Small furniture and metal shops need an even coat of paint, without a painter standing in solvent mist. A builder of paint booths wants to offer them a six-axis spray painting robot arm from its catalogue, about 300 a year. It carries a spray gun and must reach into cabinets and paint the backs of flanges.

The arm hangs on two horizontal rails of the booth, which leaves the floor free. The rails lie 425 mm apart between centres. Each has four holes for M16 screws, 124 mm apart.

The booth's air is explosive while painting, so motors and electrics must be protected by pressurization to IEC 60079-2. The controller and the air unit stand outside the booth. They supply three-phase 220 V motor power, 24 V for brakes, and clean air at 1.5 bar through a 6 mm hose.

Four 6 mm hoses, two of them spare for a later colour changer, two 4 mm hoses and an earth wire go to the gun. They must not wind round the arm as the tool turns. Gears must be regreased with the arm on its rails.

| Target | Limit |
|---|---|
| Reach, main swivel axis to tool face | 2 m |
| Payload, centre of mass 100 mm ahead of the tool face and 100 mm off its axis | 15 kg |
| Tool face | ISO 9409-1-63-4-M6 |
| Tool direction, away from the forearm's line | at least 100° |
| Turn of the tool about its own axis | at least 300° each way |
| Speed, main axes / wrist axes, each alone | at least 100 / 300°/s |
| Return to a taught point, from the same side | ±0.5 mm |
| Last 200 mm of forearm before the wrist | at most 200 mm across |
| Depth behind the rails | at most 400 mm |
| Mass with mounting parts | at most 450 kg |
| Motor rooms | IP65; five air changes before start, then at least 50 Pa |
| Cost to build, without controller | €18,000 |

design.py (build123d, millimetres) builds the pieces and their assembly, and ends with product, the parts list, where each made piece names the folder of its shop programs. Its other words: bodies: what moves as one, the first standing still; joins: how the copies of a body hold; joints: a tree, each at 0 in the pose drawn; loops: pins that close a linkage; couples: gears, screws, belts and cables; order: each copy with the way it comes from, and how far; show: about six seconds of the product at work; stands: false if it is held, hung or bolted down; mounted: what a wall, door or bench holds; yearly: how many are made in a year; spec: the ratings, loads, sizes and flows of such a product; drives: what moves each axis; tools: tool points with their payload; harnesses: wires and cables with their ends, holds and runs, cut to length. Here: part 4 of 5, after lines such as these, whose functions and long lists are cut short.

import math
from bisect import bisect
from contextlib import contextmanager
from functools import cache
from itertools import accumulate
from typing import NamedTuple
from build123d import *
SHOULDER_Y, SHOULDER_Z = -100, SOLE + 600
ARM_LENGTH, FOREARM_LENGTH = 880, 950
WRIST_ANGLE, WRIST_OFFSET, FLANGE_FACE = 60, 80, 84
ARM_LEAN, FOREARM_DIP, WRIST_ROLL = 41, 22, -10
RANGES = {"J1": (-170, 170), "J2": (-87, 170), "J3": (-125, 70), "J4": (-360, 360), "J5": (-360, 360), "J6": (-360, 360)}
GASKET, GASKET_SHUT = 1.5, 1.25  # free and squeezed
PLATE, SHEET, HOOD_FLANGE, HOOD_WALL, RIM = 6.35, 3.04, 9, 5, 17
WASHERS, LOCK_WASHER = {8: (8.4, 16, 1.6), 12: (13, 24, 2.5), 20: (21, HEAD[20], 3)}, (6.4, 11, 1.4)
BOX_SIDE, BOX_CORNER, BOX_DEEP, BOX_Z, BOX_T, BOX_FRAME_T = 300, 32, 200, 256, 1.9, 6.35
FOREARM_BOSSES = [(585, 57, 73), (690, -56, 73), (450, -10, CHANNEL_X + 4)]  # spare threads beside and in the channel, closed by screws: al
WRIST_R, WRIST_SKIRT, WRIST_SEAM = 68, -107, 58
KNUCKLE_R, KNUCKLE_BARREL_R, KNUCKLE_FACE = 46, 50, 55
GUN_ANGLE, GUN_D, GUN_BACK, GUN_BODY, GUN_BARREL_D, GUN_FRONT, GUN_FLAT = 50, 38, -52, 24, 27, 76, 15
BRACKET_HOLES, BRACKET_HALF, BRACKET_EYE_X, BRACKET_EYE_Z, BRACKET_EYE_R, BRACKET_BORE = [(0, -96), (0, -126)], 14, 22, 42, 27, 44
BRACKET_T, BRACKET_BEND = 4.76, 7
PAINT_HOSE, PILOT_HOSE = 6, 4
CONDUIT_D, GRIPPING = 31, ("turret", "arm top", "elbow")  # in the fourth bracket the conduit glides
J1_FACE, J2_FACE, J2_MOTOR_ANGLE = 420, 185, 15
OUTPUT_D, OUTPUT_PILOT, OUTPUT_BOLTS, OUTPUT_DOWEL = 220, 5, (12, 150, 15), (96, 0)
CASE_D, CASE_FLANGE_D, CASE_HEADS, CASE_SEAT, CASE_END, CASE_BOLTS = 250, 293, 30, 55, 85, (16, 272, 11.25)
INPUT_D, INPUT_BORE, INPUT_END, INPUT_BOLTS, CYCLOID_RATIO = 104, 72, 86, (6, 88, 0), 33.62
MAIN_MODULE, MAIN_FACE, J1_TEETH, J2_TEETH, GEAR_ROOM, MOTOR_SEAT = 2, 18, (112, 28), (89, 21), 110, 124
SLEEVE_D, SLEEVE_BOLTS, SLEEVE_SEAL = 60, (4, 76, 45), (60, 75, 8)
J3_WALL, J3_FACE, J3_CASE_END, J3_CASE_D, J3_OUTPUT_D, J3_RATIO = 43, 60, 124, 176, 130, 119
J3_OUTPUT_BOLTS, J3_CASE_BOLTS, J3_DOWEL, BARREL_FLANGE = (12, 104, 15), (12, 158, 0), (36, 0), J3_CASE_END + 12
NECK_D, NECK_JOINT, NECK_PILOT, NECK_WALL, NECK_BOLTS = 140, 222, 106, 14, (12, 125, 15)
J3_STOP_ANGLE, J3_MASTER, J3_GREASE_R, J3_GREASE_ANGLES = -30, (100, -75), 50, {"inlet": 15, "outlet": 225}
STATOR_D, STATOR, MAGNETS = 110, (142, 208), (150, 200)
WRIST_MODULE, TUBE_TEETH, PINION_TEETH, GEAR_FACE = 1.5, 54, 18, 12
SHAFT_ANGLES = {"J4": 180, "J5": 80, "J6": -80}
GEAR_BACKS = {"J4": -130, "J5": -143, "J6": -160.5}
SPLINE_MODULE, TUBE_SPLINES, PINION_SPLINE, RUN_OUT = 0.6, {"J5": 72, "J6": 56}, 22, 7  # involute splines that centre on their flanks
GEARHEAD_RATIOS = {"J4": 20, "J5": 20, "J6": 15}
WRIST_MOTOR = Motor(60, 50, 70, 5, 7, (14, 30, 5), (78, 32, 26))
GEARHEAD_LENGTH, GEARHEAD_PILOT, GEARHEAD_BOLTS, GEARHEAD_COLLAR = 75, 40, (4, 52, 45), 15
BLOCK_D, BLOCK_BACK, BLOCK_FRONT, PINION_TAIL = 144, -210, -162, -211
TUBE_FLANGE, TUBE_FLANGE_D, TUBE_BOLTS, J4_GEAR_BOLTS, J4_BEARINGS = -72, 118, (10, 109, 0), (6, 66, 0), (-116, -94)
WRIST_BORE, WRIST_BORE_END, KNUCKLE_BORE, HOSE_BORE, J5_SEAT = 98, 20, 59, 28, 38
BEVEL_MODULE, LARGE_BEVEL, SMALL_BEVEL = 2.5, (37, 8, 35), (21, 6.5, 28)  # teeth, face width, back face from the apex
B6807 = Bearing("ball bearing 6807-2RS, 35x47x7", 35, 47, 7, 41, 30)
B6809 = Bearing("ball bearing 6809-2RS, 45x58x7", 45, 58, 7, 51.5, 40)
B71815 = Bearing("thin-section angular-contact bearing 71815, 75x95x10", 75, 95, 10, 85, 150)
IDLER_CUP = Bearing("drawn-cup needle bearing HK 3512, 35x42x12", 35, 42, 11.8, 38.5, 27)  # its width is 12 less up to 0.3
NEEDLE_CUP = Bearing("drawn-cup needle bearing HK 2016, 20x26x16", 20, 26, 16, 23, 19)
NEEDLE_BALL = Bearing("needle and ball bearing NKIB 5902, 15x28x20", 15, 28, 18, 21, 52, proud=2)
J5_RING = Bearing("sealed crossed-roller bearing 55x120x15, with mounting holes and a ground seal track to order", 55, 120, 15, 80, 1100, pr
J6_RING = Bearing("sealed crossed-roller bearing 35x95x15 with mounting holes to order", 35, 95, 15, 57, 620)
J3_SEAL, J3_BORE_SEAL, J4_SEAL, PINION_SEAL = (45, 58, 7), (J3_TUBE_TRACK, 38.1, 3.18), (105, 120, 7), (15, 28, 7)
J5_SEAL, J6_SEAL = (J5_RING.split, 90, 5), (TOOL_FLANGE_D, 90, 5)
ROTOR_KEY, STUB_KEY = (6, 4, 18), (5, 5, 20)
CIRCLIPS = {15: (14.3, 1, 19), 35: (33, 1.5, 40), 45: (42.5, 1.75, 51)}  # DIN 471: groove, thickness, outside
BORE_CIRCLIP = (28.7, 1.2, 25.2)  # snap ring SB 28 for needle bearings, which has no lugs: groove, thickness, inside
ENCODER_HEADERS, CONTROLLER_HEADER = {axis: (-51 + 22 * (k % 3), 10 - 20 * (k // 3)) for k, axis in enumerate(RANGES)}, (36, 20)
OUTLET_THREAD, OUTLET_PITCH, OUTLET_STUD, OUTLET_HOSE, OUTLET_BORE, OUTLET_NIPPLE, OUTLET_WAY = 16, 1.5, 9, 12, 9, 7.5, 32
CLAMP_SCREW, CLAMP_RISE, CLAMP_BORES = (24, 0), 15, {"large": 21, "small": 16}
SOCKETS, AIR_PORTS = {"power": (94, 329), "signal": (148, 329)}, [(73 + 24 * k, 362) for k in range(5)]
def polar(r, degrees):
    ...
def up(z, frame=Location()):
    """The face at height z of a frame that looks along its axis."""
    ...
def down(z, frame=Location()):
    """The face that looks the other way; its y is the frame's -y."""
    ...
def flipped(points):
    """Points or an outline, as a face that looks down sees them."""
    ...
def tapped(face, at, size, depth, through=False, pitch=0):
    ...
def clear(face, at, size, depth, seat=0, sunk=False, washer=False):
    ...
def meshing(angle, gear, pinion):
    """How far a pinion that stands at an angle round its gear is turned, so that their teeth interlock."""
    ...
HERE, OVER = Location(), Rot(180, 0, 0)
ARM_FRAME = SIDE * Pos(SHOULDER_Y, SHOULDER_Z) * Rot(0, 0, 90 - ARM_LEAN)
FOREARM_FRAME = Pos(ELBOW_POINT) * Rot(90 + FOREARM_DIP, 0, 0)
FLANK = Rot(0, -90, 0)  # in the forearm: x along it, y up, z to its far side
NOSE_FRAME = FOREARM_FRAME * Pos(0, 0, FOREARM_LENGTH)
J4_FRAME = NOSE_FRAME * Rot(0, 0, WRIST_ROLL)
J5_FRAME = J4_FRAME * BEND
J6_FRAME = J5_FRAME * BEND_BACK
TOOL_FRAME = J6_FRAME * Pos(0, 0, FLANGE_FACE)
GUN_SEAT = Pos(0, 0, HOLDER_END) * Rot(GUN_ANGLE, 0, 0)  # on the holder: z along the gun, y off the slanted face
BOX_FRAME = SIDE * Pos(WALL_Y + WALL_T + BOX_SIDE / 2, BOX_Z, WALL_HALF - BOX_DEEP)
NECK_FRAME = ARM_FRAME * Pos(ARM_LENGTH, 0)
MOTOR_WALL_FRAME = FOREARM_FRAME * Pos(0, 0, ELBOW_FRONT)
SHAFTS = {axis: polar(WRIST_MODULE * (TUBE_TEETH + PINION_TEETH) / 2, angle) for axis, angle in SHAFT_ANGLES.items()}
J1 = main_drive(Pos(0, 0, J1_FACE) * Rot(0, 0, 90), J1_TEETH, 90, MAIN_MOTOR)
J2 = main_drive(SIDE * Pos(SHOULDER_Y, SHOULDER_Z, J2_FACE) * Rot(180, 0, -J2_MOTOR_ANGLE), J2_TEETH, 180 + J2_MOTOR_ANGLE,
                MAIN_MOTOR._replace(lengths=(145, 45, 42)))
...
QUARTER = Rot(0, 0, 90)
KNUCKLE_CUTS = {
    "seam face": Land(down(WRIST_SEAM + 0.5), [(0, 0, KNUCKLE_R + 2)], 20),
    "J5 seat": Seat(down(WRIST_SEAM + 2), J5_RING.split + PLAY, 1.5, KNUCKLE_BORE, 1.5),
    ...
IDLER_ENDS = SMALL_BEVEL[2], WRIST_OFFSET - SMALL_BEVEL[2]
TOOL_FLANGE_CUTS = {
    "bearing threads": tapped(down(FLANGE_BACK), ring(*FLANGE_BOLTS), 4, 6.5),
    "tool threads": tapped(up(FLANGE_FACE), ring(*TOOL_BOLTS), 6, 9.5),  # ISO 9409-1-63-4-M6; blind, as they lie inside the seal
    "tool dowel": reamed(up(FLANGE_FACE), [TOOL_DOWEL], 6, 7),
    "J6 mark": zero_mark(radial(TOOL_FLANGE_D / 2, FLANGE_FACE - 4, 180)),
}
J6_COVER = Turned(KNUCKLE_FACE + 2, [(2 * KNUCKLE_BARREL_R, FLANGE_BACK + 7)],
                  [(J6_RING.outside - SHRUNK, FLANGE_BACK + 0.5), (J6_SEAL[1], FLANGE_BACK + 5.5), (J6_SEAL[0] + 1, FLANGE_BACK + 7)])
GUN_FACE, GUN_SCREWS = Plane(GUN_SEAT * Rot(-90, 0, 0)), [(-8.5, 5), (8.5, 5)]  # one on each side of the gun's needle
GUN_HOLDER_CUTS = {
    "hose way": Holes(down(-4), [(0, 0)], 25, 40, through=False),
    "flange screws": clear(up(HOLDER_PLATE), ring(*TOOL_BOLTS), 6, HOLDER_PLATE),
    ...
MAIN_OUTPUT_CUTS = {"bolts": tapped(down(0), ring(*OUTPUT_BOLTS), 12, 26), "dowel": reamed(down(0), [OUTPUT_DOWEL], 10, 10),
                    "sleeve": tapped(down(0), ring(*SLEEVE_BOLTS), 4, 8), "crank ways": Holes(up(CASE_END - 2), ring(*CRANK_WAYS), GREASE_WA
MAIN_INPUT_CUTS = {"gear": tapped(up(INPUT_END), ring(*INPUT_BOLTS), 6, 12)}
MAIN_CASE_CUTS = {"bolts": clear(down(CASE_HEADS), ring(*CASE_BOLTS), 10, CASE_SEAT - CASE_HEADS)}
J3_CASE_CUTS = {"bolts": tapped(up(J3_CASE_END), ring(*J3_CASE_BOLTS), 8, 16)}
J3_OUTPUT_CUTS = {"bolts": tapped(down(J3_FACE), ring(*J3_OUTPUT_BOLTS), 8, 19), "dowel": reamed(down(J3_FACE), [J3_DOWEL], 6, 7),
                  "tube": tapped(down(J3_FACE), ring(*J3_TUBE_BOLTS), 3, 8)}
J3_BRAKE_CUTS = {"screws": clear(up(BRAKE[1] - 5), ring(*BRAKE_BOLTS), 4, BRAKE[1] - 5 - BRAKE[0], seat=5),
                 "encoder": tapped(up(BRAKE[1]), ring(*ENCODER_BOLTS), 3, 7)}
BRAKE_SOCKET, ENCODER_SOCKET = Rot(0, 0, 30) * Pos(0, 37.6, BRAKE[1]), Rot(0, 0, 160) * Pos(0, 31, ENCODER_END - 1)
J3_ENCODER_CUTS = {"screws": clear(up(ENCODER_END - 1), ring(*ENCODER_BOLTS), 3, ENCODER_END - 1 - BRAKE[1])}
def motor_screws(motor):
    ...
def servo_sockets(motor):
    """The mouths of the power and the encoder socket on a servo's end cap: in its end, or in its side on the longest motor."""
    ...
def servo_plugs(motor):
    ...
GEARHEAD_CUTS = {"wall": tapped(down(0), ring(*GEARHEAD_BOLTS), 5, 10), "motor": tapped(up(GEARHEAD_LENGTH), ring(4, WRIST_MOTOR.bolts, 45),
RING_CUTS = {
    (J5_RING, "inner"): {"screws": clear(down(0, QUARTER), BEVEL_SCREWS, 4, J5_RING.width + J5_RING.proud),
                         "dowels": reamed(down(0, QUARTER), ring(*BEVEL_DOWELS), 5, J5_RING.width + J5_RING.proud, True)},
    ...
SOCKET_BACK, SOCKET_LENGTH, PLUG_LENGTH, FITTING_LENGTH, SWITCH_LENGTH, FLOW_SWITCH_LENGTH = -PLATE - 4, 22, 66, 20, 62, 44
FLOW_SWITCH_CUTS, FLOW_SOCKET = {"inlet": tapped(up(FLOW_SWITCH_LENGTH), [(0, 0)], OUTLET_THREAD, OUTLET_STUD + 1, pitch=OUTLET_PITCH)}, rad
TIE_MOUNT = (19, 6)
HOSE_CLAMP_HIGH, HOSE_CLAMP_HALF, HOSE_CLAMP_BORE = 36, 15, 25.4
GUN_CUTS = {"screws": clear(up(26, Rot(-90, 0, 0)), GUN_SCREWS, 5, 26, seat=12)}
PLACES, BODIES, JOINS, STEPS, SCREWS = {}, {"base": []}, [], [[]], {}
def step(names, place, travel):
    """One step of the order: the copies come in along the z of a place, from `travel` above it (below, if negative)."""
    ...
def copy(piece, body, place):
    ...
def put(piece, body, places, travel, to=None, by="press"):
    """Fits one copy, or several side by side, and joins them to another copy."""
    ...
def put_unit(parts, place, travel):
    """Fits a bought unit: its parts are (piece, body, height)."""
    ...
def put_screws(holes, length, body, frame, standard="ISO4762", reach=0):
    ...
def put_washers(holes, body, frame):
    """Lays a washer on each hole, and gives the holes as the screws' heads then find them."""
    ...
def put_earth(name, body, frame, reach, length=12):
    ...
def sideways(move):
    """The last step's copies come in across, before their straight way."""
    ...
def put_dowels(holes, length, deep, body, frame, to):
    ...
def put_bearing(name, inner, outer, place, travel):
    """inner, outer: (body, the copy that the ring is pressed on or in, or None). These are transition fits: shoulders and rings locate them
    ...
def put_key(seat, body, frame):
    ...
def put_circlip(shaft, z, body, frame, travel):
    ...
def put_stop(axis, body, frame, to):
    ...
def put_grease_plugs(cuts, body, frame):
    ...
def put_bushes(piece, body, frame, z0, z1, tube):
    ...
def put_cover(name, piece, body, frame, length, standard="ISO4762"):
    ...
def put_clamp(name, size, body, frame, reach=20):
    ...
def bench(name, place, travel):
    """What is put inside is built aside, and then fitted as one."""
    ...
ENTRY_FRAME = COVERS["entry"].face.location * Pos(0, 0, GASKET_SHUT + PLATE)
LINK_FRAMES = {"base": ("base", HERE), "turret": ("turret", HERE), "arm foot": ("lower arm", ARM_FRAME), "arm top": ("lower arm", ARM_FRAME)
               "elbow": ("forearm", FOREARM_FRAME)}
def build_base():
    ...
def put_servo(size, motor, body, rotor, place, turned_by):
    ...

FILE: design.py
def build_main_drive(axis, drive, size, held, output):
    """A reducer with its sleeve and centre gear, then the servo with its pinion; the body `held` takes the reducer's output at that place."""
    frame, gear, rotor = drive.frame, f"{axis} gear", f"{axis} rotor"
    put("Sleeve seal", "turret", frame * Pos(0, 0, GEAR_ROOM + SLEEVE_SEAL[2]) * OVER, 80, "Turret-1")
    with bench(f"{axis} reducer", frame, -90):
        step([copy("Main reducer case", "turret", frame), copy("Main reducer output", held, output), copy("Main reducer input", gear, frame)], frame, 50)
        sleeve = put("Cable sleeve", held, output, -130)
        put_screws(SLEEVE_CUTS["screw holes"], 10, held, output)
        put_bushes("Sleeve bush", held, output, CABLE_SLEEVE.start, CABLE_SLEEVE.inside[0][1], sleeve)
        put(f"{axis} centre gear", gear, frame, 50)
        put_screws(CENTRE_GEAR_CUTS["screw holes"], 20, gear, frame)
    put_screws(MAIN_CASE_CUTS["bolts"], 40, "turret", frame)
    shaft = Plane(drive.motor.position, x_dir=Plane(frame).x_dir, z_dir=Plane(frame).z_dir).location * Rot(0, 0, meshing(0, drive.gear, drive.pinion))
    seat = drive.motor * Pos(0, 0, MOTOR_SEAT)
    with bench(f"{axis} motor", seat, 330):
        step(put_servo(size, drive.servo, "turret", rotor, seat, (drive.motor.inverse() * shaft).orientation.Z), seat, 50)
        put(f"{axis} pinion", rotor, shaft, -50)
        put_screws(PINION_CUTS["set screw"], 6, rotor, shaft, "ISO4026")
    put_screws(motor_screws(drive.servo), 25, "turret", seat)


def build_turret():
    with bench("turret", HERE, 60):
        put("Turret", "turret", HERE, 50)
        put_clamp("turret", "large", "turret", HERE, 120)
        put("Tie mount", "turret", TIE_MOUNTS["turret"], 30, "Turret-1", "glue")
        sideways([-150, 0, 0])
        build_main_drive("J1", J1, "2 kW", "base", J1.frame)
        build_main_drive("J2", J2, "3 kW", "lower arm", DISC_FRAME * OVER)
        put_grease_plugs(TURRET_CUTS, "turret", HERE)
        for axis in ("J1", "J2"):
            put_stop(axis, "turret", HERE, "Turret-1")
        lug = TURRET_CUTS["lug plate threads"].face.location
        put("Lug plate", "turret", lug, 20)
        put_screws(LUG_PLATE_CUTS["screw holes"], 16, "turret", lug)
    put_screws(PEDESTAL_CUTS["J1 bolts"], 40, "base", HERE)


def build_lower_arm():
    arm, rotor, at = "lower arm", "J3 rotor", lambda z: NECK_FRAME * Pos(0, 0, z)
    with bench("shoulder disc", DISC_FRAME, 30):
        disc = put("Shoulder disc", arm, DISC_FRAME, 30)
        put_grease_plugs(DISC_CUTS, arm, DISC_FRAME)
        for face in DOG_FACES:
            put("Stop dog", arm, DISC_FRAME * face.location, 20)
            put_screws(DOG_CUTS["screw holes"], 30, arm, DISC_FRAME * face.location)
    put("Dowel 10x20", arm, DISC_FRAME * Pos(*OUTPUT_DOWEL, -9), 30, disc)
    put_screws(put_washers(DISC_CUTS["J2 bolts"], arm, DISC_FRAME), 40, arm, DISC_FRAME)
    put_dowels(DISC_CUTS["arm dowel"], 20, 11, arm, DISC_FRAME, disc)
    put("Lower arm", arm, ARM_FRAME, 40)
    put_screws(put_washers(ARM_CUTS["ring screws"], arm, ARM_FRAME), 25, arm, ARM_FRAME)
    put_screws(ARM_CUTS["holder threads"], 10, arm, ARM_FRAME, "ISO4017")
    for threads in ("plug threads", "hub boss thread"):
        put_screws(ARM_CUTS[threads], 6, arm, ARM_FRAME, "ISO4026")
    with bench("J3 drive", NECK_FRAME, -40):
        barrel = put("Motor barrel", arm, NECK_FRAME, 50)
        put("J3 stator", arm, NECK_FRAME, 100, barrel, "glue")  # epoxy, as the warm barrel outgrows a press fit
        put_screws(BARREL_CUTS["stator screw"]._replace(face=BARREL_CUTS["stator screw"].face.offset(-1)), 16, arm, NECK_FRAME, "ISO4026")
        put_dowels(BARREL_CUTS["neck dowels"], 60, 10, arm, NECK_FRAME, barrel)
        for port in J3_GREASE_ANGLES:
            put_screws(BARREL_CUTS[f"grease {port} thread"], 6, arm, NECK_FRAME, "ISO4026")
        with bench("J3 rotor", NECK_FRAME, 150):
            shaft = put("Rotor shaft", rotor, NECK_FRAME, 50)
            for k in range(2):  # the room between their lips is packed with grease
                put("Rotor bore seal", rotor, at(ROTOR_SHAFT.inside[0][1] - k * J3_BORE_SEAL[2]) * OVER, 12, shaft)
            put("J3 magnet ring", rotor, NECK_FRAME, -120, shaft, "glue")
            put_bearing("Bearing 6809", (rotor, shaft), (arm, barrel), at(129), -60)
            put_bearing("Bearing 6809", (rotor, shaft), (arm, None), at(NECK_JOINT - 4), 60)
        put("Preload spring", arm, at(NECK_JOINT + 3 - 0.15), 60)
        put("Brake housing", arm, NECK_FRAME, 70)
        put("Rotor seal", arm, at(126) * OVER, 45, barrel)
        for seat in ROTOR_SHAFT_CUTS.values():
            put_key(seat, rotor, NECK_FRAME)
        put_unit([("J3 brake", arm, 0), ("J3 brake hub", rotor, 0)], NECK_FRAME, 50)
        put_screws(J3_BRAKE_CUTS["screws"], 30, arm, NECK_FRAME)
        JOINS.append([put_unit([("J3 encoder", arm, 0), ("J3 encoder ring", rotor, 0)], NECK_FRAME, 30)[1], shaft, "glue"])  # retaining compound
        put_screws(J3_ENCODER_CUTS["screws"], 16, arm, NECK_FRAME)
        reducer, output = put_unit([("J3 reducer case", arm, 0), ("J3 reducer input", rotor, 0)], NECK_FRAME, -50), FOREARM_FRAME * FLANK * OVER
        reducer.append(copy("J3 reducer output", "forearm", output))
        flange = BARREL_CUTS["flange screws"]
        put_screws(flange._replace(at=[p for p in flange.at if p not in STOP_BRACKET_SCREWS]), 25, arm, NECK_FRAME)
        bracket = put("Stop bracket", arm, at(BARREL_FLANGE), 140)
        put_screws(STOP_BRACKET_CUTS["screw holes"], 60, arm, at(BARREL_FLANGE))
        put_stop("J3", arm, NECK_FRAME, bracket)
        tube = put("J3 cable tube", "forearm", output, -230, reducer[2])
        put_screws(J3_TUBE_CUTS["screw holes"], 10, "forearm", output)
        put_bushes("Tube bush", "forearm", output, J3_TUBE.start, J3_TUBE.inside[0][1], tube)
    put_screws(put_washers(ARM_CUTS["neck screws"], arm, ARM_FRAME), 70, arm, ARM_FRAME)
    for name in ("arm foot", "arm top"):
        put_clamp(name, "small", arm, ARM_FRAME)
    put("Tie mount", arm, ARM_FRAME * TIE_MOUNTS["arm top"], 8, "Lower arm-1", "glue")
    sideways(list((ARM_FRAME * Pos(-110, -10, 50)).position - ARM_FRAME.position))
    put_earth("J3", arm, ARM_FRAME, 20)


def shaft_frame(axis):
    """On a wrist pinion's axis, turned so that its teeth mesh."""
    return NOSE_FRAME * Pos(*SHAFTS[axis]) * Rot(0, 0, meshing(SHAFT_ANGLES[axis], TUBE_TEETH, PINION_TEETH))


def gearhead_frame(axis):
    return MOTOR_WALL_FRAME * Pos(*SHAFTS[axis]) * OVER


def build_forearm():
    fore = "forearm"
    with bench("elbow housing", FOREARM_FRAME * FLANK, 30):
        elbow = put("Elbow housing", fore, FOREARM_FRAME, 50)
        put_dowels(ELBOW_CUTS["J3 dowel"], 14, 8, fore, FOREARM_FRAME, elbow)
        put_dowels(ELBOW_CUTS["forearm dowels"], 30, 9, fore, FOREARM_FRAME, elbow)
        put_clamp("elbow", "small", fore, FOREARM_FRAME)
    put_screws(put_washers(ELBOW_CUTS["J3 bolts"], fore, FOREARM_FRAME), 25, fore, FOREARM_FRAME)
    with bench("wrist drives", FOREARM_FRAME, 230):
        put("Motor wall", fore, MOTOR_WALL_FRAME, 50)
        put("Purge diffuser", fore, MOTOR_WALL_FRAME * MOTOR_WALL_CUTS["diffuser thread"].places[0], 10)
        for axis, ratio in GEARHEAD_RATIOS.items():
            head, turned_by = gearhead_frame(axis), -meshing(SHAFT_ANGLES[axis], TUBE_TEETH, PINION_TEETH)
            parts = (("case", fore, 0), ("output", f"{axis} shaft", turned_by), ("input", f"{axis} rotor", turned_by))
            step([copy(f"Gearhead {ratio} {part}", body, head * Rot(0, 0, angle)) for part, body, angle in parts], head, 50)
            seat = head * Pos(0, 0, GEARHEAD_LENGTH)
            step(put_servo("400 W", WRIST_MOTOR, fore, f"{axis} rotor", seat, turned_by), seat, 40)
            put_screws(motor_screws(WRIST_MOTOR), 16, fore, seat)
        put_screws(MOTOR_WALL_CUTS["gearhead screws"], 20, fore, MOTOR_WALL_FRAME)
    for axis in SHAFTS:
        tail = shaft_frame(axis) * Pos(0, 0, SHAFT_START - FOREARM_LENGTH)
        with bench(f"{axis} drive shaft", tail, 40):
            tube = put("Drive shaft", f"{axis} shaft", tail, 50)
            # TIG, all round, in a jig that holds both bores in line; the shaft is then straightened to 0.2
            put("Shaft end", f"{axis} shaft", tail, -30, tube, "weld")
            put("Spline sleeve", f"{axis} shaft", tail * Pos(0, 0, DRIVE_SHAFT[2]) * OVER, -30, tube, "weld")
        put_screws(SHAFT_END_CUTS["screw holes"], 20, f"{axis} shaft", tail)
    put("Forearm", fore, FOREARM_FRAME, 640)
    put_screws(put_washers(FOREARM_CUTS["root screws"], fore, FOREARM_FRAME), 50, fore, FOREARM_FRAME)
    for k in range(len(FOREARM_BOSSES)):
        put_screws(FOREARM_CUTS[f"boss thread {k + 1}"], 10, fore, FOREARM_FRAME, "ISO4017")


def put_small_bevel(body, place, shaft):
    """A bevel on a tube's end, and then the seal in that end's mouth."""
    put("Small bevel", body, place, -20, shaft)  # shrunk on: the gear at 150 C, the tube from dry ice
    put_screws(BEVEL_CUTS[SMALL_BEVEL]["set screw"], 6, body, place * Pos(0, BEVEL_SEAT_D / 2 + 6 - 24.5), "ISO4026")
    put("Liner seal", body, place * Pos(0, 0, sum(LINER_GROOVE[1:]) / 2), -10)


def put_seal_cover(axis, back, body, frame, to=None):
    """The seal is pressed in up to the height `back`, open toward the grease; the cover is bedded in liquid gasket."""
    with bench(f"{axis} seal cover", frame, 40):
        put(f"{axis} seal", body, frame * Pos(0, 0, back) * OVER, 25, put(f"{axis} seal cover", body, frame, 20, to))


def build_knuckle():
    """The second wrist housing with both crossed-roller bearings, the idler and the tool flange."""
    knuckle, gear = "wrist 2", J5_FRAME * QUARTER
    put_dowels(KNUCKLE_CUTS["J5 dowels"], 40, 8, knuckle, J5_FRAME, put("Knuckle", knuckle, J5_FRAME, 50))
    put_grease_plugs(KNUCKLE_CUTS, knuckle, J5_FRAME)
    with bench("J5 bearing", J5_FRAME, -40):
        put_bearing("J5 bearing", (knuckle, None), ("wrist 1", "Wrist housing-1"), J5_FRAME * Pos(0, 0, J5_SEAT), -20)
        put_seal_cover("J5", WRIST_SEAM, "wrist 1", J5_FRAME)
        put_screws(J5_COVER_CUTS["bearing screws"], 12, "wrist 1", J5_FRAME, "ISO10642")
    with bench("idler", J5_FRAME, -50):
        housing = put("Idler housing", knuckle, gear, 50)
        for side in (J5_FRAME, J5_FRAME * Pos(0, 0, WRIST_OFFSET) * OVER):
            put("Idler cup", knuckle, side * Pos(0, 0, WRIST_OFFSET / 2), 20, housing)
            put("Thrust washer", knuckle, side * Pos(0, 0, IDLER_ENDS[1]), 10)
        tube = put("Idler tube", "idler", J5_FRAME, 60)
        put_small_bevel("idler", gear, tube)
        put_small_bevel("idler", gear * Pos(0, 0, WRIST_OFFSET) * OVER, tube)
        put("Bend liner", knuckle, J5_FRAME * Pos(0, 0, WRIST_OFFSET) * Rot(0, 0, 180), 40)
    put("Large bevel", knuckle, gear, -40)
    put_screws(BEVEL_CUTS[LARGE_BEVEL]["screw holes"], 40, knuckle, gear)
    put("Bend liner", "wrist 1", J5_FRAME * Rot(0, 180, 0), 40)
    with bench("tool flange", J6_FRAME, 60):
        flange = put("Tool flange", "flange", J6_FRAME, 50)
        put_bearing("J6 bearing", ("flange", None), (knuckle, None), J6_FRAME * Pos(0, 0, KNUCKLE_FACE), -70)
        put_screws(RING_CUTS[J6_RING, "inner"]["screws"], 20, "flange", J6_FRAME * Pos(0, 0, KNUCKLE_FACE))
        put_small_bevel("flange", J6_FRAME * Rot(0, 0, -90), flange)
    put_screws(RING_CUTS[J6_RING, "outer"]["screws"], 16, knuckle, J6_FRAME * Pos(0, 0, KNUCKLE_FACE))
    put_seal_cover("J6", J6_COVER.inside[1][1], knuckle, J6_FRAME, "J6 bearing outer ring-1")


def build_wrist():
    wrist, fore, middle, inner, at = "wrist 1", "forearm", "middle tube", "inner tube", lambda z: NOSE_FRAME * Pos(0, 0, z)
    bevel = J4_FRAME * Rot(0, 0, -90) * OVER
    with bench("wrist", NOSE_FRAME, 90):
        housing = put("Wrist housing", wrist, J4_FRAME, 50)
        put_dowels(WRIST_CUTS["J4 dowel"], 16, 8, wrist, J4_FRAME, housing)
        put_grease_plugs(WRIST_CUTS, wrist, J4_FRAME)
        with bench("knuckle", J5_FRAME, 70):
            build_knuckle()
        put_screws(J5_COVER_CUTS["housing screws"], 30, wrist, J5_FRAME, "ISO10642", 60)
        with bench("nested tubes", NOSE_FRAME, -120):
            put_dowels(OUTER_TUBE_CUTS["gear dowels"], 16, 9, wrist, NOSE_FRAME, put("Outer tube", wrist, NOSE_FRAME, 50, housing))
            put_bearing("Bearing 6809", (middle, "Middle tube-1"), (wrist, "Outer tube-1"), at(TUBE_TAIL), -20)
            put_bearing("Bearing 6809", (middle, "Middle tube-1"), (wrist, "Outer tube-1"), at(TUBE_NOSE - B6809.width), 20)
            put_dowels(MIDDLE_TUBE_CUTS["bevel dowels"], 16, 9, middle, NOSE_FRAME, put("Middle tube", middle, NOSE_FRAME, 120))
            put("Large bevel", middle, bevel, -20)
            put_screws(BEVEL_CUTS[LARGE_BEVEL]["screw holes"], 16, middle, bevel)
            put_bearing("Bearing 6807", (inner, "Inner tube-1"), (middle, "Middle tube-1"), at(-SMALL_BEVEL[2] - B6807.width), 20)
            with bench("inner tube", NOSE_FRAME, 170):
                put_small_bevel(inner, bevel, put("Inner tube", inner, NOSE_FRAME, 50))
        put_screws(OUTER_TUBE_CUTS["wrist screws"], 16, wrist, NOSE_FRAME)
        put("Wrist seal", wrist, at(WRIST_SKIRT + 1), -90, housing)
        put_bearing("Bearing 71815", (wrist, "Outer tube-1"), (fore, "Gear case-1"), at(J4_BEARINGS[1]), -110)
        case = put("Gear case", fore, NOSE_FRAME, -110)
        put_bearing("Bearing 71815", (wrist, "Outer tube-1"), (fore, case), at(J4_BEARINGS[0]), -90)
        put_grease_plugs(GEAR_CASE_CUTS, fore, NOSE_FRAME)
        put("J4 tube gear", wrist, NOSE_FRAME, -80)  # its pilot's end is ground to measure, which preloads the bearing pair
        put_screws(J4_GEAR_CUTS["screw holes"], 20, wrist, NOSE_FRAME)
        for axis, tube in (("J5", middle), ("J6", inner)):  # sealant in J6's spline keeps the grease in
            put(f"{axis} tube gear", f"{axis} gear", NOSE_FRAME, -80)
            put_circlip(*TUBE_CLIPS[axis], tube, NOSE_FRAME, -50)
        put_dowels(GEAR_CASE_CUTS["block dowels"], 14, 7.5, fore, NOSE_FRAME, case)
        with bench("pinion block", NOSE_FRAME, -70):
            block = put("Pinion block", fore, NOSE_FRAME, 50)
            for axis in SHAFTS:
                frame, shaft = shaft_frame(axis), f"{axis} shaft"
                put("Needle cup", fore, frame * Pos(0, 0, BLOCK_FRONT - NEEDLE_CUP.width), 20, block)
                put_bearing("Pinion bearing", (shaft, f"{axis} pinion-1"), (fore, block), frame * Pos(0, 0, PINION_BEARING + NEEDLE_BALL.width) * OVER, 35)
                put("Bore circlip 28", fore, frame * Pos(0, 0, PINION_BEARING - BORE_CIRCLIP[1]), -15)
                put(f"{axis} pinion", shaft, frame, 100)
                put_circlip(15, PINION_CLIP, shaft, frame, -60)
                put("Pinion seal", fore, frame * Pos(0, 0, BLOCK_BACK), -60, block)
        put_screws(PINION_BLOCK_CUTS["case screws"], 40, fore, NOSE_FRAME)
        put_bearing("Bearing 6809", ("J6 gear", "J6 tube gear-1"), (fore, block), at(J6_GEAR_BEARING), -50)
        put_circlip(45, J6_GEAR_BEARING, "J6 gear", NOSE_FRAME, -45)
        put("Bore liner", inner, at(INNER_TUBE.start), -175, "Inner tube-1", "glue")  # roughened, and bonded with epoxy
    for k in range(1, len(NOSE_SCREWS) + 1):
        put_screws(FOREARM_CUTS[f"nose screw {k}"], 20, fore, FOREARM_FRAME, "ISO10642")


def build_gun():
    put_dowels(TOOL_FLANGE_CUTS["tool dowel"], 14, 7, "flange", J6_FRAME, "Tool flange-1")
    with bench("gun holder", TOOL_FRAME, 30):
        put("Hose bush", "flange", TOOL_FRAME, -20, put("Gun holder", "flange", TOOL_FRAME, 30))
    screws = GUN_HOLDER_CUTS["flange screws"]
    put_screws(screws._replace(at=screws.at[1:]), 18, "flange", TOOL_FRAME)
    put_earth("gun", "flange", TOOL_FRAME, 20, 18)
    gun = TOOL_FRAME * GUN_SEAT
    step([copy("Spray gun", "flange", gun), copy("Air cap", "flange", gun * Pos(0, GUN_FLAT, GUN_FRONT))], TOOL_FRAME * GUN_FACE.location, 30)
    put_screws(GUN_CUTS["screws"], 35, "flange", gun)


def close_and_dress():
    # The spare hoses serve a colour valve, which isn't fitted; their self-closing couplings hang free
    for *_, before, last in SPARE_HOSES.values():
        put("Hose coupling", "flange", TOOL_FRAME * Plane(last, z_dir=Vector(before) - Vector(last)).location, -10)
    put("Entry plate gasket", "base", ENTRY_FRAME * Pos(0, 0, -PLATE - (GASKET_SHUT + GASKET) / 2), 20)
    with bench("entry plate", ENTRY_FRAME, 30):
        put("Entry plate", "base", ENTRY_FRAME * Pos(0, 0, -PLATE), 20)
        put("Bulkhead fitting", "base", [ENTRY_FRAME * Pos(*at) for at in AIR_PORTS], 20)
        for name, at in SOCKETS.items():
            put(f"{name.title()} socket", "base", ENTRY_FRAME * Pos(*at), -35)
            put("Socket nut", "base", ENTRY_FRAME * Pos(*at), 25)
    put_screws(ENTRY_CUTS["screw holes"], 16, "base", ENTRY_FRAME * Pos(0, 0, -PLATE))
    cheek = PEDESTAL_CUTS["window plate threads"].face.location
    put("Window plate", "base", cheek, 20)
    put_screws(WINDOW_PLATE_CUTS["screw holes"], 10, "base", cheek, "ISO7380")
    put_cover("belly", "Belly cover", "base", HERE, 16)
    put_cover("box", "Box lid", "base", BOX_FRAME * Pos(0, 0, -BOX_FRAME_T), 10, "ISO7380")
    put_cover("turret", "Turret cover", "turret", HERE, 16)
    put_cover("motor", "Motor lid", "turret", HERE, 16, "ISO7380")
    put_cover("arm", "Arm cover", "lower arm", ARM_FRAME, 16, "ISO10642")
    put_cover("cap", "Elbow cap", "lower arm", ARM_FRAME, 14)
    put_cover("elbow", "Elbow lid", "forearm", FOREARM_FRAME, 16, "ISO7380")
    put_cover("rear", "Rear cover", "forearm", FOREARM_FRAME, 16)
    for name, at in SOCKETS.items():
        put(f"{name.title()} plug", "base", ENTRY_FRAME * Pos(*at), 30)
    for name, place in BRACKETS.items():
        body, frame = LINK_FRAMES[name]
        holes = clear(down(0), flipped(BRACKET_HOLES), 6, BRACKET_T) if name == "elbow" else clear(up(BRACKET_T), BRACKET_HOLES, 6, BRACKET_T)
        with bench(f"{name} bracket", frame * place * holes.face.location, 8):
            put("Conduit bracket", body, frame * place, 20)
            put("Conduit grommet" if name in GRIPPING else "Glide ring", body, frame * place * Pos(BRACKET_EYE_X, 0, BRACKET_EYE_Z) * Rot(0, 90, 0), 12)
        put_screws(holes, 14, body, frame * place)
    seat = FOREARM_FRAME * HOSE_CLAMP_FACE.location
    with bench("hose clamp", seat, 30):
        bore = seat * Pos(0, 0, HOSE_CLAMP_HIGH / 2) * Rot(90, 0, 0)
        put_bushes("Guide bush", "forearm", bore, -HOSE_CLAMP_HALF, HOSE_CLAMP_HALF, put("Hose clamp", "forearm", seat, 30))
    put_screws(clear(up(HOSE_CLAMP_HIGH), FOREARM_CUTS["hose clamp threads"].at, 6, HOSE_CLAMP_HIGH), 50, "forearm", seat, "ISO4017")


for stage in (build_base, build_turret, build_lower_arm, build_forearm, build_wrist, build_gun, close_and_dress):
    stage()


def placed(piece, shape):
    return [place * shape for place in PLACES[piece]]


# ---------------------------------------------------------------- parts list
BLUE, GREY, SILVER, BLACK = "#1f86dc paint", "#c6ccd2 paint", "#bcc0ca paint", "#1b1b1f paint"
# The iron is EN-GJS-450-10, and the A356 castings are heat-treated to T6 before they are machined
IRON, CAST, ALU, STEEL, GEAR_STEEL, SHAFT_STEEL = "ductile iron", "aluminium A356", "aluminium 6061-T6", "mild steel S235", "case-hardening steel 16MnCr5", "alloy steel 42CrMo4"


def xyz(vector, digits=3):
    return [round(v, digits) for v in vector]


def made(material, finish, *names):
    return {name: {"folder": name.lower().replace(" ", "_"), "material": material, "finish": finish} for name in names}


def bought(name, grams, finish="steel", material="steel", cuts=None, male=None, **more):
    """A bought piece, with the threads of its tapped holes, or its male thread (d, pitch, from z, to z)."""
    threads = [{"male": False, "d": h.d, "pitch": h.pitch, "from": xyz(place.position), "to": xyz((place * Pos(0, 0, -h.depth)).position)}
               for h in (cuts or {}).values() if h.kind == "tap" for place in h.places]
    threads += [{"male": True, "d": d, "pitch": pitch, "from": [0, 0, z0], "to": [0, 0, z1]} for d, pitch, z0, z1 in male or ()]
    return {"bought": name, "grams": grams, "finish": finish, "material": material, **({"threads": threads} if threads else {}), **more}


def servo_pieces(size, name, grams):
    return {f"Servo {size} {part}": bought(name, g, "steel" if part == "rotor" else "black paint")
            for part, g in zip(("stator", "rotor", "brake", "encoder"), grams)}


def gearhead_pieces(ratio):
    name = f"planetary gearbox, size 60, {ratio}:1, 44 N m"
    return {f"Gearhead {ratio} case": bought(name, 800, cuts=GEARHEAD_CUTS), f"Gearhead {ratio} output": bought(name, 180),
            f"Gearhead {ratio} input": bought(name, 120)}


def bearing_pieces(piece, bearing):
    return {f"{piece} {which} ring": bought(bearing.name, bearing.grams * share, cuts=RING_CUTS.get((bearing, which)))
            for which, share in (("inner", 0.4), ("outer", 0.6))}


MAIN_REDUCER = f"hollow cycloidal reducer RV-155C, {CYCLOID_RATIO}:1, 1470 N m, with main bearings and oil seal"
ELBOW_REDUCER = f"hollow-shaft cycloidal reducer, size 170, {J3_RATIO}:1, 495 N m, with roller bearing and oil seal"
ELBOW_MOTOR = "frameless servo motor 110 mm, 220 V, 1.5 kW, 4.8 N m, with PTC thermistors in its winding"
ELBOW_BRAKE, ELBOW_ENCODER = "spring-applied hollow brake 24 V 12 W, 8 N m", "hollow multi-turn absolute encoder 5 V"
GUN = "automatic air-spray gun, 1.2 mm nozzle, with ports for paint and for trigger, atomizing and fan air"
OUTLET, OUTLET_MALE = f"M{OUTLET_THREAD}x{OUTLET_PITCH}", [(OUTLET_THREAD, OUTLET_PITCH, 0, -OUTLET_STUD)]
PIECES = {
    **made(IRON, BLUE, "Pedestal", "Turret"),
    **made(CAST, BLUE, "Turret cover", "Lower arm", "Elbow cap", "Elbow housing", "Rear cover", "Forearm"),
    **made(CAST, SILVER, "Wrist housing", "Knuckle"),
    **made(ALU, BLUE, "Belly cover", "Motor lid", "Shoulder disc", "Arm cover", "Elbow lid", "Motor wall", "Gear case", "Motor barrel", "Brake housing"),
    **made(ALU, "aluminium", "Manifold", "Pinion block"),
    **made(ALU, BLACK, "Gun holder"),
    **made(STEEL, GREY, "Wall plate", "Box wall", "Box end", "Box frame", "Box lid"),
    **made("structural steel S355", BLUE, "Conduit bracket", "Stop bracket"),
    **made("structural steel S355", "blackened steel", "Drive shaft", "Shaft end"),
    **made(GEAR_STEEL, "blackened steel", "Spline sleeve"),
    **made("steel C45", "zinc steel", "Stop pin", "Stop dog"),
    **made("steel C45", "blackened steel", "Cable sleeve", "J3 cable tube"),
    **made("stainless steel 304", "stainless steel", "Entry plate"),
    **made(SHAFT_STEEL, "nickel", "Tool flange"),
    **made(SHAFT_STEEL, "steel", "Rotor shaft", "Outer tube", "Middle tube", "Inner tube", "Idler housing"),
    **made(GEAR_STEEL, "steel", "J1 centre gear", "J2 centre gear", "J1 pinion", "J2 pinion", "Large bevel", "Small bevel", "Idler tube",
           *(f"{axis} {kind}" for axis in SHAFTS for kind in ("pinion", "tube gear"))),
    **made("PA6", "white plastic", "Bore liner"),
    **made(ALU, "aluminium", "Bend liner"),
    **made("rubber FKM", "black rubber", *(piece for piece in PLACES if piece.endswith("gasket"))),
    **made("FR4", "green plastic", "Encoder board"),
    **made(ALU, SILVER, "J5 seal cover"),
    **made("stainless steel 304", "stainless steel", "J6 seal cover", "Window plate"),
    **made("structural steel S355", "blackened steel", "Lug plate"),
    "Main reducer case": bought(MAIN_REDUCER, 12500, BLUE),
    "Main reducer output": bought(MAIN_REDUCER, 19500, cuts=MAIN_OUTPUT_CUTS),
    "Main reducer input": bought(MAIN_REDUCER, 2500, cuts=MAIN_INPUT_CUTS),
    "J3 reducer case": bought(ELBOW_REDUCER, 5000, BLUE, cuts=J3_CASE_CUTS),
    "J3 reducer output": bought(ELBOW_REDUCER, 5000, cuts=J3_OUTPUT_CUTS),
    "J3 reducer input": bought(ELBOW_REDUCER, 500),
    "J3 stator": bought(ELBOW_MOTOR, 2500, "copper"),
    "J3 magnet ring": bought(ELBOW_MOTOR, 550),
    "J3 brake": bought(ELBOW_BRAKE, 540, "blackened steel", cuts=J3_BRAKE_CUTS),
    "J3 brake hub": bought(ELBOW_BRAKE, 160),
    "J3 encoder": bought(ELBOW_ENCODER, 50, "black paint"),
    "J3 encoder ring": bought(ELBOW_ENCODER, 50),
    **servo_pieces("2 kW", "AC servo motor 130 mm, 220 V, 2 kW, 9.55 N m, short shaft 22x38, with oil seal, 24 V brake and absolute encoder",
                   (6000, 1900, 1700, 400)),

    **servo_pieces("3 kW", "AC servo motor 130 mm, 220 V, 3 kW, 14.3 N m, short shaft 22x38, with oil seal, 24 V 22 N m brake and absolute encoder",
                   (8000, 2500, 1700, 400)),
    **servo_pieces("400 W", "AC servo motor 60 mm, 220 V, 400 W, 1.27 N m, with 24 V brake and absolute encoder", (900, 300, 400, 100)),
    **gearhead_pieces(20),
    **gearhead_pieces(15),
    **bearing_pieces("Bearing 6807", B6807),
    **bearing_pieces("Bearing 6809", B6809),
    **bearing_pieces("Bearing 71815", B71815),
    **bearing_pieces("Pinion bearing", NEEDLE_BALL),
    "Needle cup": bought(NEEDLE_CUP.name, NEEDLE_CUP.grams),
    "Idler cup": bought(IDLER_CUP.name, IDLER_CUP.grams),
    "Thrust washer": bought("hardened shim ring DIN 988 {}x{}x{}".format(*THRUST_WASHER), 5.5),
    **bearing_pieces("J5 bearing", J5_RING),
    **bearing_pieces("J6 bearing", J6_RING),
    **{piece: bought("rotary shaft seal {}x{}x{}".format(*size), grams, "black rubber", "rubber FKM")
       for piece, size, grams in (("Sleeve seal", SLEEVE_SEAL, 22), ("Rotor seal", J3_SEAL, 14), ("Wrist seal", J4_SEAL, 36),
                                  ("Rotor bore seal", J3_BORE_SEAL, 3), ("Pinion seal", PINION_SEAL, 5), ("J5 seal", J5_SEAL, 9), ("J6 seal", J6_SEAL, 9))},
    "Liner seal": bought("X-ring {}x{}, FKM".format(*LINER_SEAL), 0.5, "black rubber", "rubber FKM"),
    "Bore circlip 28": bought("snap ring SB 28 for a bore, without lugs", 1.3, "blackened steel", "spring steel", flexible=True),
    **{f"Circlip {d}": bought(f"circlip DIN 471, {d} mm", grams, "blackened steel", "spring steel", flexible=True) for d, grams in zip(CIRCLIPS, (0.7, 4, 7.5))},
    "Key {}x{}x{}".format(*ROTOR_KEY): bought("parallel key DIN 6885 {}x{}x{}".format(*ROTOR_KEY), 3),
    **{f"Dowel {size}": {"bought": f"ISO2338 {size}"} for size in ("5x16", "5x40", "6x14", "6x30", "8x60", "10x20")},
    # Cap screws are class 12.9, the other headed screws 10.9; all but those of covers and earths go in with thread locker
    **{piece: {"bought": name} for piece, name in SCREWS.items()},
    "Stop pad": bought("polyurethane buffer sleeve 25x41x26", 24, "black rubber", "rubber"),
    "Grease plug": bought("taper plug DIN 906 M10x1", 4, male=[(10, 1, 0, -8)]),
    "Air fitting": bought(f"push-on fitting {OUTLET} for {OUTLET_HOSE}x{OUTLET_BORE} hose", 36, "nickel", "brass", male=OUTLET_MALE),
    "Bulkhead fitting": bought("self-closing push-in bulkhead fitting M10x1 for 6 mm hose", 20, "chrome", "brass", male=[(10, 1, 0, -14)]),
    "Relief valve": bought(f"purge relief valve with spark trap, {OUTLET}, 20 mbar", 140, "brass", "brass", male=OUTLET_MALE),
    "Pressure switch": bought("pressure switch 0.8 mbar, Ex i, M10x1, with M12 socket", 140, "stainless steel", male=[(10, 1, 0, -8)]),
    "Flow switch": bought(f"in-line air flow switch 50 l/min, Ex i, {OUTLET}, with M12 socket", 130, "stainless steel", cuts=FLOW_SWITCH_CUTS, male=OUTLET_MALE),
    "Cable gland": {"bought": "GLAND M12"},
    "Gland nut": bought("gland lock nut M12x1.5", 4, "nickel", "brass", cuts={"thread": tapped(up(4), [(0, 0)], 12, 4, True, 1.5)}),
    # Power and signal are coded apart, so that neither plug enters the other's socket
    **{f"{name.title()} socket": bought(f"sealed jam-nut socket to order, 39 poles, 20 A, 500 V, coding {code}, thread M36x1.5", 140, "chrome", "brass",
                                        male=[(SOCKET_D, 1.5, SOCKET_LENGTH, 0)]) for name, code in zip(SOCKETS, "AB")},
    "Socket nut": bought("jam nut M36x1.5", 20, "chrome", "brass", cuts={"thread": tapped(up(6), [(0, 0)], SOCKET_D, 6, True, 1.5)}),
    **{f"{name.title()} plug": bought(f"cable plug to order, 39 poles, 20 A, 500 V, coding {code}", 240, "chrome", "brass",
                                      cuts={"ring nut": tapped(down(8), [(0, 0)], 36, SOCKET_LENGTH - 8, pitch=1.5)}) for name, code in zip(SOCKETS, "AB")},
    **{f"Cable clamp {size}": bought(f"rubber-lined cable clamp DIN 3016, {bore} mm", 16, "black rubber") for size, bore in CLAMP_BORES.items()},
    "Conduit grommet": bought(f"rubber grommet {CONDUIT_D}x{BRACKET_BORE}x5", 8, "black rubber", "rubber"),
    "Sleeve bush": bought("nylon end bush for 60 mm tube", 4, "black plastic", "nylon"),
    "Tube bush": bought("nylon end bush for a 27 mm bore", 1.5, "black plastic", "nylon"),
    "Washer M8": {"bought": "ISO7089 M8"},
    "Washer M12": {"bought": "ISO7089 M12"},
    "Washer M20": bought("washer ISO 7092, 21x34x3", 13),
    "Preload spring": bought("bearing preload disc spring 57.5x48x0.5", 3, "blackened steel", "spring steel", flexible=True),
    "Tie mount": bought("cable tie mount 19x19", 1, "black plastic", "nylon"),
    "Earth lock washer": bought("serrated lock washer DIN 6798 M6", 0.5, "zinc steel", "spring steel"),
    "Glide ring": bought(f"edge grommet {BRACKET_BORE - 3}x{BRACKET_BORE}x5", 5, "black rubber", "rubber"),
    "Hose clamp": bought("aluminium block clamp DIN 3015", 90, "aluminium", "aluminium"),
    "Guide bush": bought(f"flanged nylon bush 23x{HOSE_CLAMP_BORE}x14", 3, "black plastic", "nylon"),
    "Hose bush": bought("rubber collar bush 17x25x15", 5, "black rubber", "rubber FKM"),
    "Hose coupling": bought(f"self-closing push-in coupling for {PAINT_HOSE} mm hose", 4, "white plastic", "POM"),
    "Purge diffuser": bought("sintered air diffuser with M5 stud, push-in for 6 mm hose", 12, "brass", "brass", male=[(5, 0.8, 0, -5)]),
    "Spray gun": bought(GUN, 420, BLACK, "aluminium"),
    "Air cap": bought(GUN, 30, "chrome", "stainless steel"),
}

# ---------------------------------------------------------------- axes and drives
AS_DRAWN = {"J1": 0, "J2": -ARM_LEAN, "J3": ARM_LEAN + FOREARM_DIP, "J4": WRIST_ROLL, "J5": 0, "J6": 0}
TURNS_WITH = {"middle tube": "J5", "idler": "J6", "inner tube": "J6"}  # one to one, through the bevels


def hinge(name, on, moves, frame):
    joint = {"name": name, "type": "hinge", "on": on, "moves": moves, "at": xyz(frame.position, 4), "axis": xyz(Plane(frame).z_dir, 7)}
    if (axis := TURNS_WITH.get(name, name)) in RANGES:
        joint["range"] = [end - AS_DRAWN[axis] for end in RANGES[axis]]
    if name in SHAFTS:
        joint["after"] = {other: 0 for other in RANGES if other != name}  # the other drives hold their axes while a wrist axis turns
    return joint


def couple(follows, drive, ratio, follower, driver, **more):
    return {"follows": follows, "drive": drive, "ratio": ratio, "between": [follower, driver], **more}


JOINTS = [
    hinge("J1", "base", "turret", J1.frame * Pos(0, 0, CASE_HEADS)),
    hinge("J2", "turret", "lower arm", ARM_FRAME * Pos(0, 0, J2_FACE - CASE_HEADS)),
    hinge("J3", "lower arm", "forearm", NECK_FRAME * Pos(0, 0, (J3_FACE + J3_CASE_END) / 2)),
    hinge("J4", "forearm", "wrist 1", NOSE_FRAME * Pos(0, 0, J4_BEARINGS[1])),
    hinge("J5", "wrist 1", "wrist 2", J5_FRAME * Pos(0, 0, J5_SEAT)),
    hinge("J6", "wrist 2", "flange", J6_FRAME * Pos(0, 0, KNUCKLE_FACE)),
    *(hinge(f"{axis} gear", "turret", f"{axis} gear", drive.frame * Pos(0, 0, CASE_SEAT)) for axis, drive in (("J1", J1), ("J2", J2))),
    *(hinge(f"{axis} rotor", "turret", f"{axis} rotor", drive.motor * Pos(0, 0, MOTOR_SEAT)) for axis, drive in (("J1", J1), ("J2", J2))),
    hinge("J3 rotor", "lower arm", "J3 rotor", NECK_FRAME * Pos(0, 0, MAGNETS[0])),
    hinge("middle tube", "wrist 1", "middle tube", NOSE_FRAME * Pos(0, 0, TUBE_FLANGE)),
    hinge("inner tube", "middle tube", "inner tube", NOSE_FRAME * Pos(0, 0, TUBE_NOSE)),
    hinge("idler", "wrist 2", "idler", J5_FRAME * Pos(0, 0, J5_SEAT)),
    *(hinge(f"{axis} gear", "forearm", f"{axis} gear", NOSE_FRAME * Pos(0, 0, GEAR_BACKS[axis] + GEAR_FACE / 2)) for axis in TUBE_SPLINES),
    *(hinge(f"{axis} shaft", "forearm", f"{axis} shaft", shaft_frame(axis) * Pos(0, 0, BLOCK_FRONT)) for axis in SHAFTS),
    *(hinge(f"{axis} rotor", "forearm", f"{axis} rotor", gearhead_frame(axis) * Pos(0, 0, GEARHEAD_LENGTH) * OVER) for axis in SHAFTS),
]
# The wrist is a differential: a tube's gear turns with that tube and with all that carry it.
LOOPS = [{"between": [tube, f"{axis} gear"], "axis": xyz(Plane(NOSE_FRAME).z_dir, 7),
          "at": xyz((NOSE_FRAME * Pos(TUBE_SPLINES[axis] * SPLINE_MODULE / 2, 0, GEAR_BACKS[axis] + GEAR_FACE / 2)).position, 4)}
         for axis, tube in (("J5", "middle tube"), ("J6", "inner tube"))]
SPUR = -TUBE_TEETH / PINION_TEETH
COUPLES = [
    couple("J1 gear", "J1", CYCLOID_RATIO, "Main reducer input-1", "Main reducer output-1", unit=True),
    couple("J1 rotor", "J1 gear", -J1.gear / J1.pinion, "J1 pinion-1", "J1 centre gear-1"),
    couple("J2 gear", "J2", CYCLOID_RATIO, "Main reducer input-2", "Main reducer output-2", unit=True),
    couple("J2 rotor", "J2 gear", -J2.gear / J2.pinion, "J2 pinion-1", "J2 centre gear-1"),
    couple("J3 rotor", "J3", -J3_RATIO, "J3 reducer input-1", "J3 reducer output-1", unit=True),
    couple("middle tube", "J5", 1, "Large bevel-2", "Large bevel-1"),
    couple("idler", "J6", 1, "Small bevel-2", "Small bevel-3"),
    couple("inner tube", "idler", 1, "Small bevel-4", "Small bevel-1"),
    *(couple(f"{axis} shaft", gear, SPUR, f"{axis} pinion-1", f"{axis} tube gear-1") for axis, gear in zip(SHAFTS, ("J4", "J5 gear", "J6 gear"))),
    *(couple(f"{axis} rotor", f"{axis} shaft", GEARHEAD_RATIOS[axis], f"Gearhead {head} input-{n}", f"Gearhead {head} output-{n}", unit=True)
      for axis, head, n in (("J4", 20, 1), ("J5", 20, 2), ("J6", 15, 1))),
]
# Rated: motor torque x ratio x efficiency, or the gearing's own rating where that is less
DRIVES = [
    {"joint": "J1", "by": ["Servo 2 kW stator-1", "Servo 2 kW rotor-1"], "rated": 1000, "peak": 2900, "speed": 131, "brake": True},
    {"joint": "J2", "by": ["Servo 3 kW stator-1", "Servo 3 kW rotor-1"], "rated": 1470, "peak": 3675, "speed": 112, "brake": True},
    {"joint": "J3", "by": ["J3 stator-1", "J3 magnet ring-1"], "rated": 450, "peak": 1200, "speed": 196, "brake": True},
    {"joint": "J4", "by": ["Servo 400 W stator-1", "Servo 400 W rotor-1"], "rated": 60, "peak": 120, "speed": 392, "brake": True},
    {"joint": "J5", "by": ["Servo 400 W stator-2", "Servo 400 W rotor-2"], "rated": 58, "peak": 115, "speed": 392, "brake": True, "with": "J4"},
    {"joint": "J6", "by": ["Servo 400 W stator-3", "Servo 400 W rotor-3"], "rated": 30, "peak": 60, "speed": 540, "brake": True, "with": "J5"},
]
SHOW = [
    {"move": {"J1": -35, "J2": 50, "J3": -62, "J4": -60, "J5": 50, "J6": -120}, "seconds": 1.5},
    {"move": {"J1": 35, "J2": 50, "J3": -62, "J4": 80, "J5": -50, "J6": -240}, "seconds": 1.3},
    {"move": {"J1": 35, "J2": 56, "J3": -56, "J4": 80, "J5": -50, "J6": -240}, "seconds": 0.4},
    {"move": {"J1": -35, "J2": 56, "J3": -56, "J4": -60, "J5": 50, "J6": -120}, "seconds": 1.3},
    {"move": {"J1": 0, "J2": 62, "J3": -105, "J4": 10, "J5": 0, "J6": -180}, "seconds": 0.8},
    {"move": {"J1": 0, "J2": 0, "J3": 0, "J4": 0, "J5": 0, "J6": 0}, "seconds": 1.3},
]


# ---------------------------------------------------------------- harnesses


def way(frame, *points):
    """Points of a frame, in the product's."""
    return [xyz((frame * Pos(*point)).position, 1) for point in points]


def coil(frame, angles, radii, heights):
    """Points at every eighth of a turn on a spiral round a frame's z; each size is given at its two ends."""
    count = abs(angles[1] - angles[0]) // 45
    rows = [[a + (b - a) * k / count for a, b in (radii, angles, heights)] for k in range(count + 1)]
    return way(frame, *((*polar(r, angle), z) for r, angle, z in rows))


def end(on, by, mouth, **more):
    """An end at a mouth that looks along its z."""
    return {"on": on, "by": by, "at": xyz(mouth.position), "out": xyz(Plane(mouth).z_dir), "row": xyz(Plane(mouth).x_dir), **more}


def open_end(body, frame, at, toward):
    """Where a line is cut off that goes on to the cabinet or the paint supply outside the booth"""
    (x, y, z), ahead = way(frame, at, toward)
    return {"by": "open", "body": body, "at": [x, y, z], "out": xyz((Vector(ahead) - Vector(x, y, z)).normalized())}


def hold(piece, eye, how="by"):
    return {how: piece, "at": xyz(eye.position), "along": xyz(Plane(eye).z_dir)}


def encoder_nets(axis):
    return ["+5V", "GND", "BACKUP", "GND", f"{axis}_D+", f"{axis}_D-", "SCREEN"]


def hose(kind, d, start, to):
    return {"kind": kind, "d": d, "from": start, "to": to}


def covered(cover, *via):
    return {"via": list(via), "cover": cover}


WIRED = "Hose coupling-2"  # the last piece before the covers
CONTROLLER_NETS = ["5V_IN", "5V_IN", "GND", "GND", *(net for axis in RANGES for net in encoder_nets(axis)[4:6]), "SCREEN", "SCREEN"]
# Size, copy and sizes of each servo
SERVOS = {"J1": ("2 kW", 1, J1.servo), "J2": ("3 kW", 1, J2.servo), **{axis: ("400 W", n, WRIST_MOTOR) for n, axis in enumerate(SHAFTS, 1)}}
# Phase wire (mm2), phase current (A), brake wire (mm2), brake current (A)
MOTOR_WIRES = {"J1": (1.5, 9, 1.5, 0.8), "J2": (2.5, 13, 1.5, 0.8), "J3": (1, 6.5, 0.2, 0.5), **dict.fromkeys(SHAFTS, (0.5, 2.6, 0.5, 0.3))}
# Free lengths: from each encoder header to the base's clamp, and from the elbow's clamp to each wrist motor and its encoder
HEADER_LEADS = dict(zip(RANGES, (185, 160, 150, 180, 155, 170)))
WRIST_LEADS = {"J4": (195, 210), "J5": (165, 280), "J6": (185, 240)}
J3_PLUG = NECK_FRAME * Pos(-140, -26, 275) * Rot(0, -90, 0)  # where the stator's leads meet the harness, on the arm's floor

# The "mould" ends are crimp contacts, potted in the socket's insert
# J3's motor plug is a free pair in the line, which only lies on the arm's floor
ARM_ENDS = {
    "power": end("Power socket-1", "mould", ENTRY_FRAME * Pos(*SOCKETS["power"], SOCKET_BACK) * OVER),
    "air in": end("Bulkhead fitting-5", "fitting", ENTRY_FRAME * Pos(*AIR_PORTS[4], -14) * OVER),
    "air out": end("Purge diffuser-1", "fitting", PLACES["Purge diffuser"][0] * Pos(0, 0, FITTING_LENGTH), after="Purge diffuser-1"),
    **{f"{axis} header": {"board": "Encoder board-1", "ref": axis, "keyed": "numbered sleeve"} for axis in RANGES},
    "J3 motor": end("Lower arm-1", "Mini-Fit 2x3", J3_PLUG, mates="Stator leads.plug"),
    "base earth": end("Earth lock washer-1", "ring M6", EARTH_FACES["base"].location * Pos(0, 0, LOCK_WASHER[2]) * Rot(0, 0, 240) * Rot(0, -90, 0)),
    "J3 earth": end("Earth lock washer-3", "ring M6", ARM_FRAME * EARTH_FACES["J3"].location * Pos(0, 0, LOCK_WASHER[2]) * Rot(0, -90, 0)),
    "J3 brake": end("J3 brake-1", "JST PH 2", NECK_FRAME * BRAKE_SOCKET),
    "J3 encoder": end("J3 encoder-1", "JST GH 7", NECK_FRAME * ENCODER_SOCKET),
    **{f"{axis} {part}": end(f"Servo {size} encoder-{n}", plug, PLACES[f"Servo {size} encoder"][n - 1] * mouth, keyed="numbered sleeve", fitted_in_place=True)
       for axis, (size, n, motor) in SERVOS.items() for part, plug, mouth in zip(("motor", "encoder"), servo_plugs(motor), servo_sockets(motor))},
}
ARM_HOLDS = {name: hold(f"Cable clamp {clamp}", LINK_FRAMES[name][1] * face.location * Pos(0, 0, CLAMP_RISE) * Rot(-90, 0, 0))
             for (name, face), clamp in zip(CLAMP_FACES.items(), ("large-1", "large-2", "small-1", "small-2", "small-3"))}
ARM_HOLDS |= {f"{name} tie": hold(f"Tie mount-{n}", place * Pos(0, 0, TIE_MOUNT[1] + 4) * Rot(-90, 0, 0), "tie")
              for n, (name, place) in enumerate(zip(TIE_MOUNTS, PLACES["Tie mount"]), 1)}
# At J1 and J2 the greased braid lies in a loose coil round the axis. At J3, which turns 98 degrees each way, the greased cables lie loose, and each twists
# by itself along the tube and the bow under the cap. The clamps are closed with each axis at mid-travel
COILS = {"J1": coil(Pos(0, -22), (135, 585), (96, 62), (345, 314)), "J2": coil(ARM_FRAME, (45, -270), (92, 112), (278, 294))}
ARM_RUNS = [
    covered("braid", "power", 270, [105, 100, 322], [72, 150, 318], [40, 190, 322], [4, 165, 332], "base"),
    ["power", 135, [112, 97, 335], [78, 114, 360], "base earth"],
    ["air in", 205, [70, 186, 350], [15, 170, 338], "base"],
    *([f"{axis} header", HEADER_LEADS[axis], *way(BOARD_FACE.location, (x + 14, y - 6, 44)), "base"] for axis, (x, y) in ENCODER_HEADERS.items()),
    covered("braid", "base", 1200, [-20, 72, 340], *COILS["J1"], [10, -74, 322], [36, -42, 348], [16, -8, 390], [0, 0, 440], [0, 0, 540], [-10, -22, 598], "turret"),
    covered("ties", "turret", 470, [-45, -160, 640], [-60, -165, 740], [-35, -70, 806], "turret tie"),
    covered("braid", "turret tie", 150, [12, 122, 808], "J1 motor"),
    ["turret tie", 155, [-12, 122, 808], "J1 encoder"],
    covered("braid", "turret", 280, [-60, -140, 625], [-120, -135, 695], [-150, -90, 735], "J2 motor"),
    ["turret", 270, [-60, -140, 625], [-120, -135, 667], [-150, -90, 707], "J2 encoder"],
    covered("braid", "turret", 1480, [-32, -150, 630], [-40, -160, 680], [0, -108, SHOULDER_Z],
            *way(ARM_FRAME, (0, 0, 65), (0, 0, 170), (-10, 18, 228), (14, 62, 266)), *COILS["J2"], *way(ARM_FRAME, (130, 70, 295), (260, 14, 297)), "arm foot"),
    covered("ties", "arm foot", 284, "arm top"),
    ["arm top", 92, "J3 motor"],
    ["arm top", 56, "J3 earth"],
    ["arm top", 122, "arm top tie"],
    covered("twisted", "arm top tie", 130, *way(NECK_FRAME, (-80, 22, 294), (-30, 30, 290)), "J3 brake"),
    ["arm top tie", 160, *way(NECK_FRAME, (-80, -6, 300), (-30, -28, 315)), "J3 encoder"],
    ["arm top", 642, *way(NECK_FRAME, (-120, 12, 304), (-50, 34, 316), (-12, 22, 326), (0, 0, 280), (0, 0, 60)), *way(FOREARM_FRAME, (14, 0, -40)), "elbow"],
    *(["elbow", length, *way(FOREARM_FRAME, (12, 0, -140), (x / 2 + 6, y / 2, -loop), (1.1 * x, 1.1 * y, -140)), f"{axis} {part}"]
      for axis, (x, y) in SHAFTS.items() for part, loop, length in zip(("motor", "encoder"), (160, 180), WRIST_LEADS[axis])),
    ["elbow", 405, *way(FOREARM_FRAME, (22, 0, -170), (0, 0, -198), (-22, 0, -170), (-14, 0, -100), (-10, 0, 0)), "air out"],
]


def motor_wires(k, axis):
    phase, amps, brake, brake_amps = MOTOR_WIRES[axis]
    cores = [("U", phase, "red", amps), ("V", phase, "white", amps), ("W", phase, "black", amps), ("PE", phase, "green-yellow", 0),
             ("BRAKE+", brake, "brown", brake_amps), ("BRAKE-", brake, "blue", brake_amps)]
    pins = ["J3 motor.1", "J3 motor.2", "J3 motor.3", "J3 earth.1", "J3 brake.1", "J3 brake.2"] if axis == "J3" else [f"{axis} motor.{n}" for n in range(1, 7)]
    return [[net if net == "PE" else f"{axis}_{net}", f"power.{6 * k + n}", pin, f"{size} mm2 PTFE flex {colour}", current]
            for n, (pin, (net, size, colour, current)) in enumerate(zip(pins, cores), 1)]


CONDUIT = "conduit 23"
BEND_WAY = [(0, 7, 4), (0, -3, 32), (0, -4, 60)]  # from a wrist bend's apex: the hoses lie on its inner flare, and swing out to the far wall
PAINT_RUNS = [
    covered(CONDUIT, "supply", 1250, [275, -88, 126], [290, -303, 133], [280, -515, 171], [230, -630, 266], [150, -581, 386], [70, -452, 520], "turret"),
    covered(CONDUIT, "turret", 1150, [60, -388, 740], [130, -391, 816], [225, -357, 863], [285, -254, 899], [262, -103, 965],
            *way(ARM_FRAME, (310, 146, 226), (370, 146, 226)), "arm top"),
    covered(CONDUIT, "arm top", 1050, [226, 457, 1475], [205, 690, 1540], [120, 640, 1570], [60, 470, 1545], "elbow"),
    ["elbow", 1240, *way(FOREARM_FRAME, (60, 160, 160), (120, 50, 185), (150, -39, 307), (130, -41, 502), (82, 7, 600), (67, 11, 648), (46, 8, 698), (6, 0, 734)),
     *way(NOSE_FRAME, (0, 0, -175)), *way(J4_FRAME * OVER, *BEND_WAY[::-1]), *way(J5_FRAME, (0, 0, WRIST_OFFSET / 2)), *way(J6_FRAME, *BEND_WAY), "holder"],
    *(["holder", 165, *way(TOOL_FRAME, *points[:-1]), name] for name, points in SPARE_HOSES.items()),
    *(["holder", 146, *way(TOOL_FRAME, (x, 4, 55), (x, 26, 98)), name] for name, x in (("paint", -7), ("air", 7))),
    *(["holder", 160, *way(TOOL_FRAME, (x / 2, 8, 50), (x, 28, 100)), name] for name, x in (("trigger", -16), ("fan", 16))),
    ["holder", 110, *way(TOOL_FRAME, (0, 10, 36), (0, 32, 38), (-4, 36, 18)), "gun earth"],
]
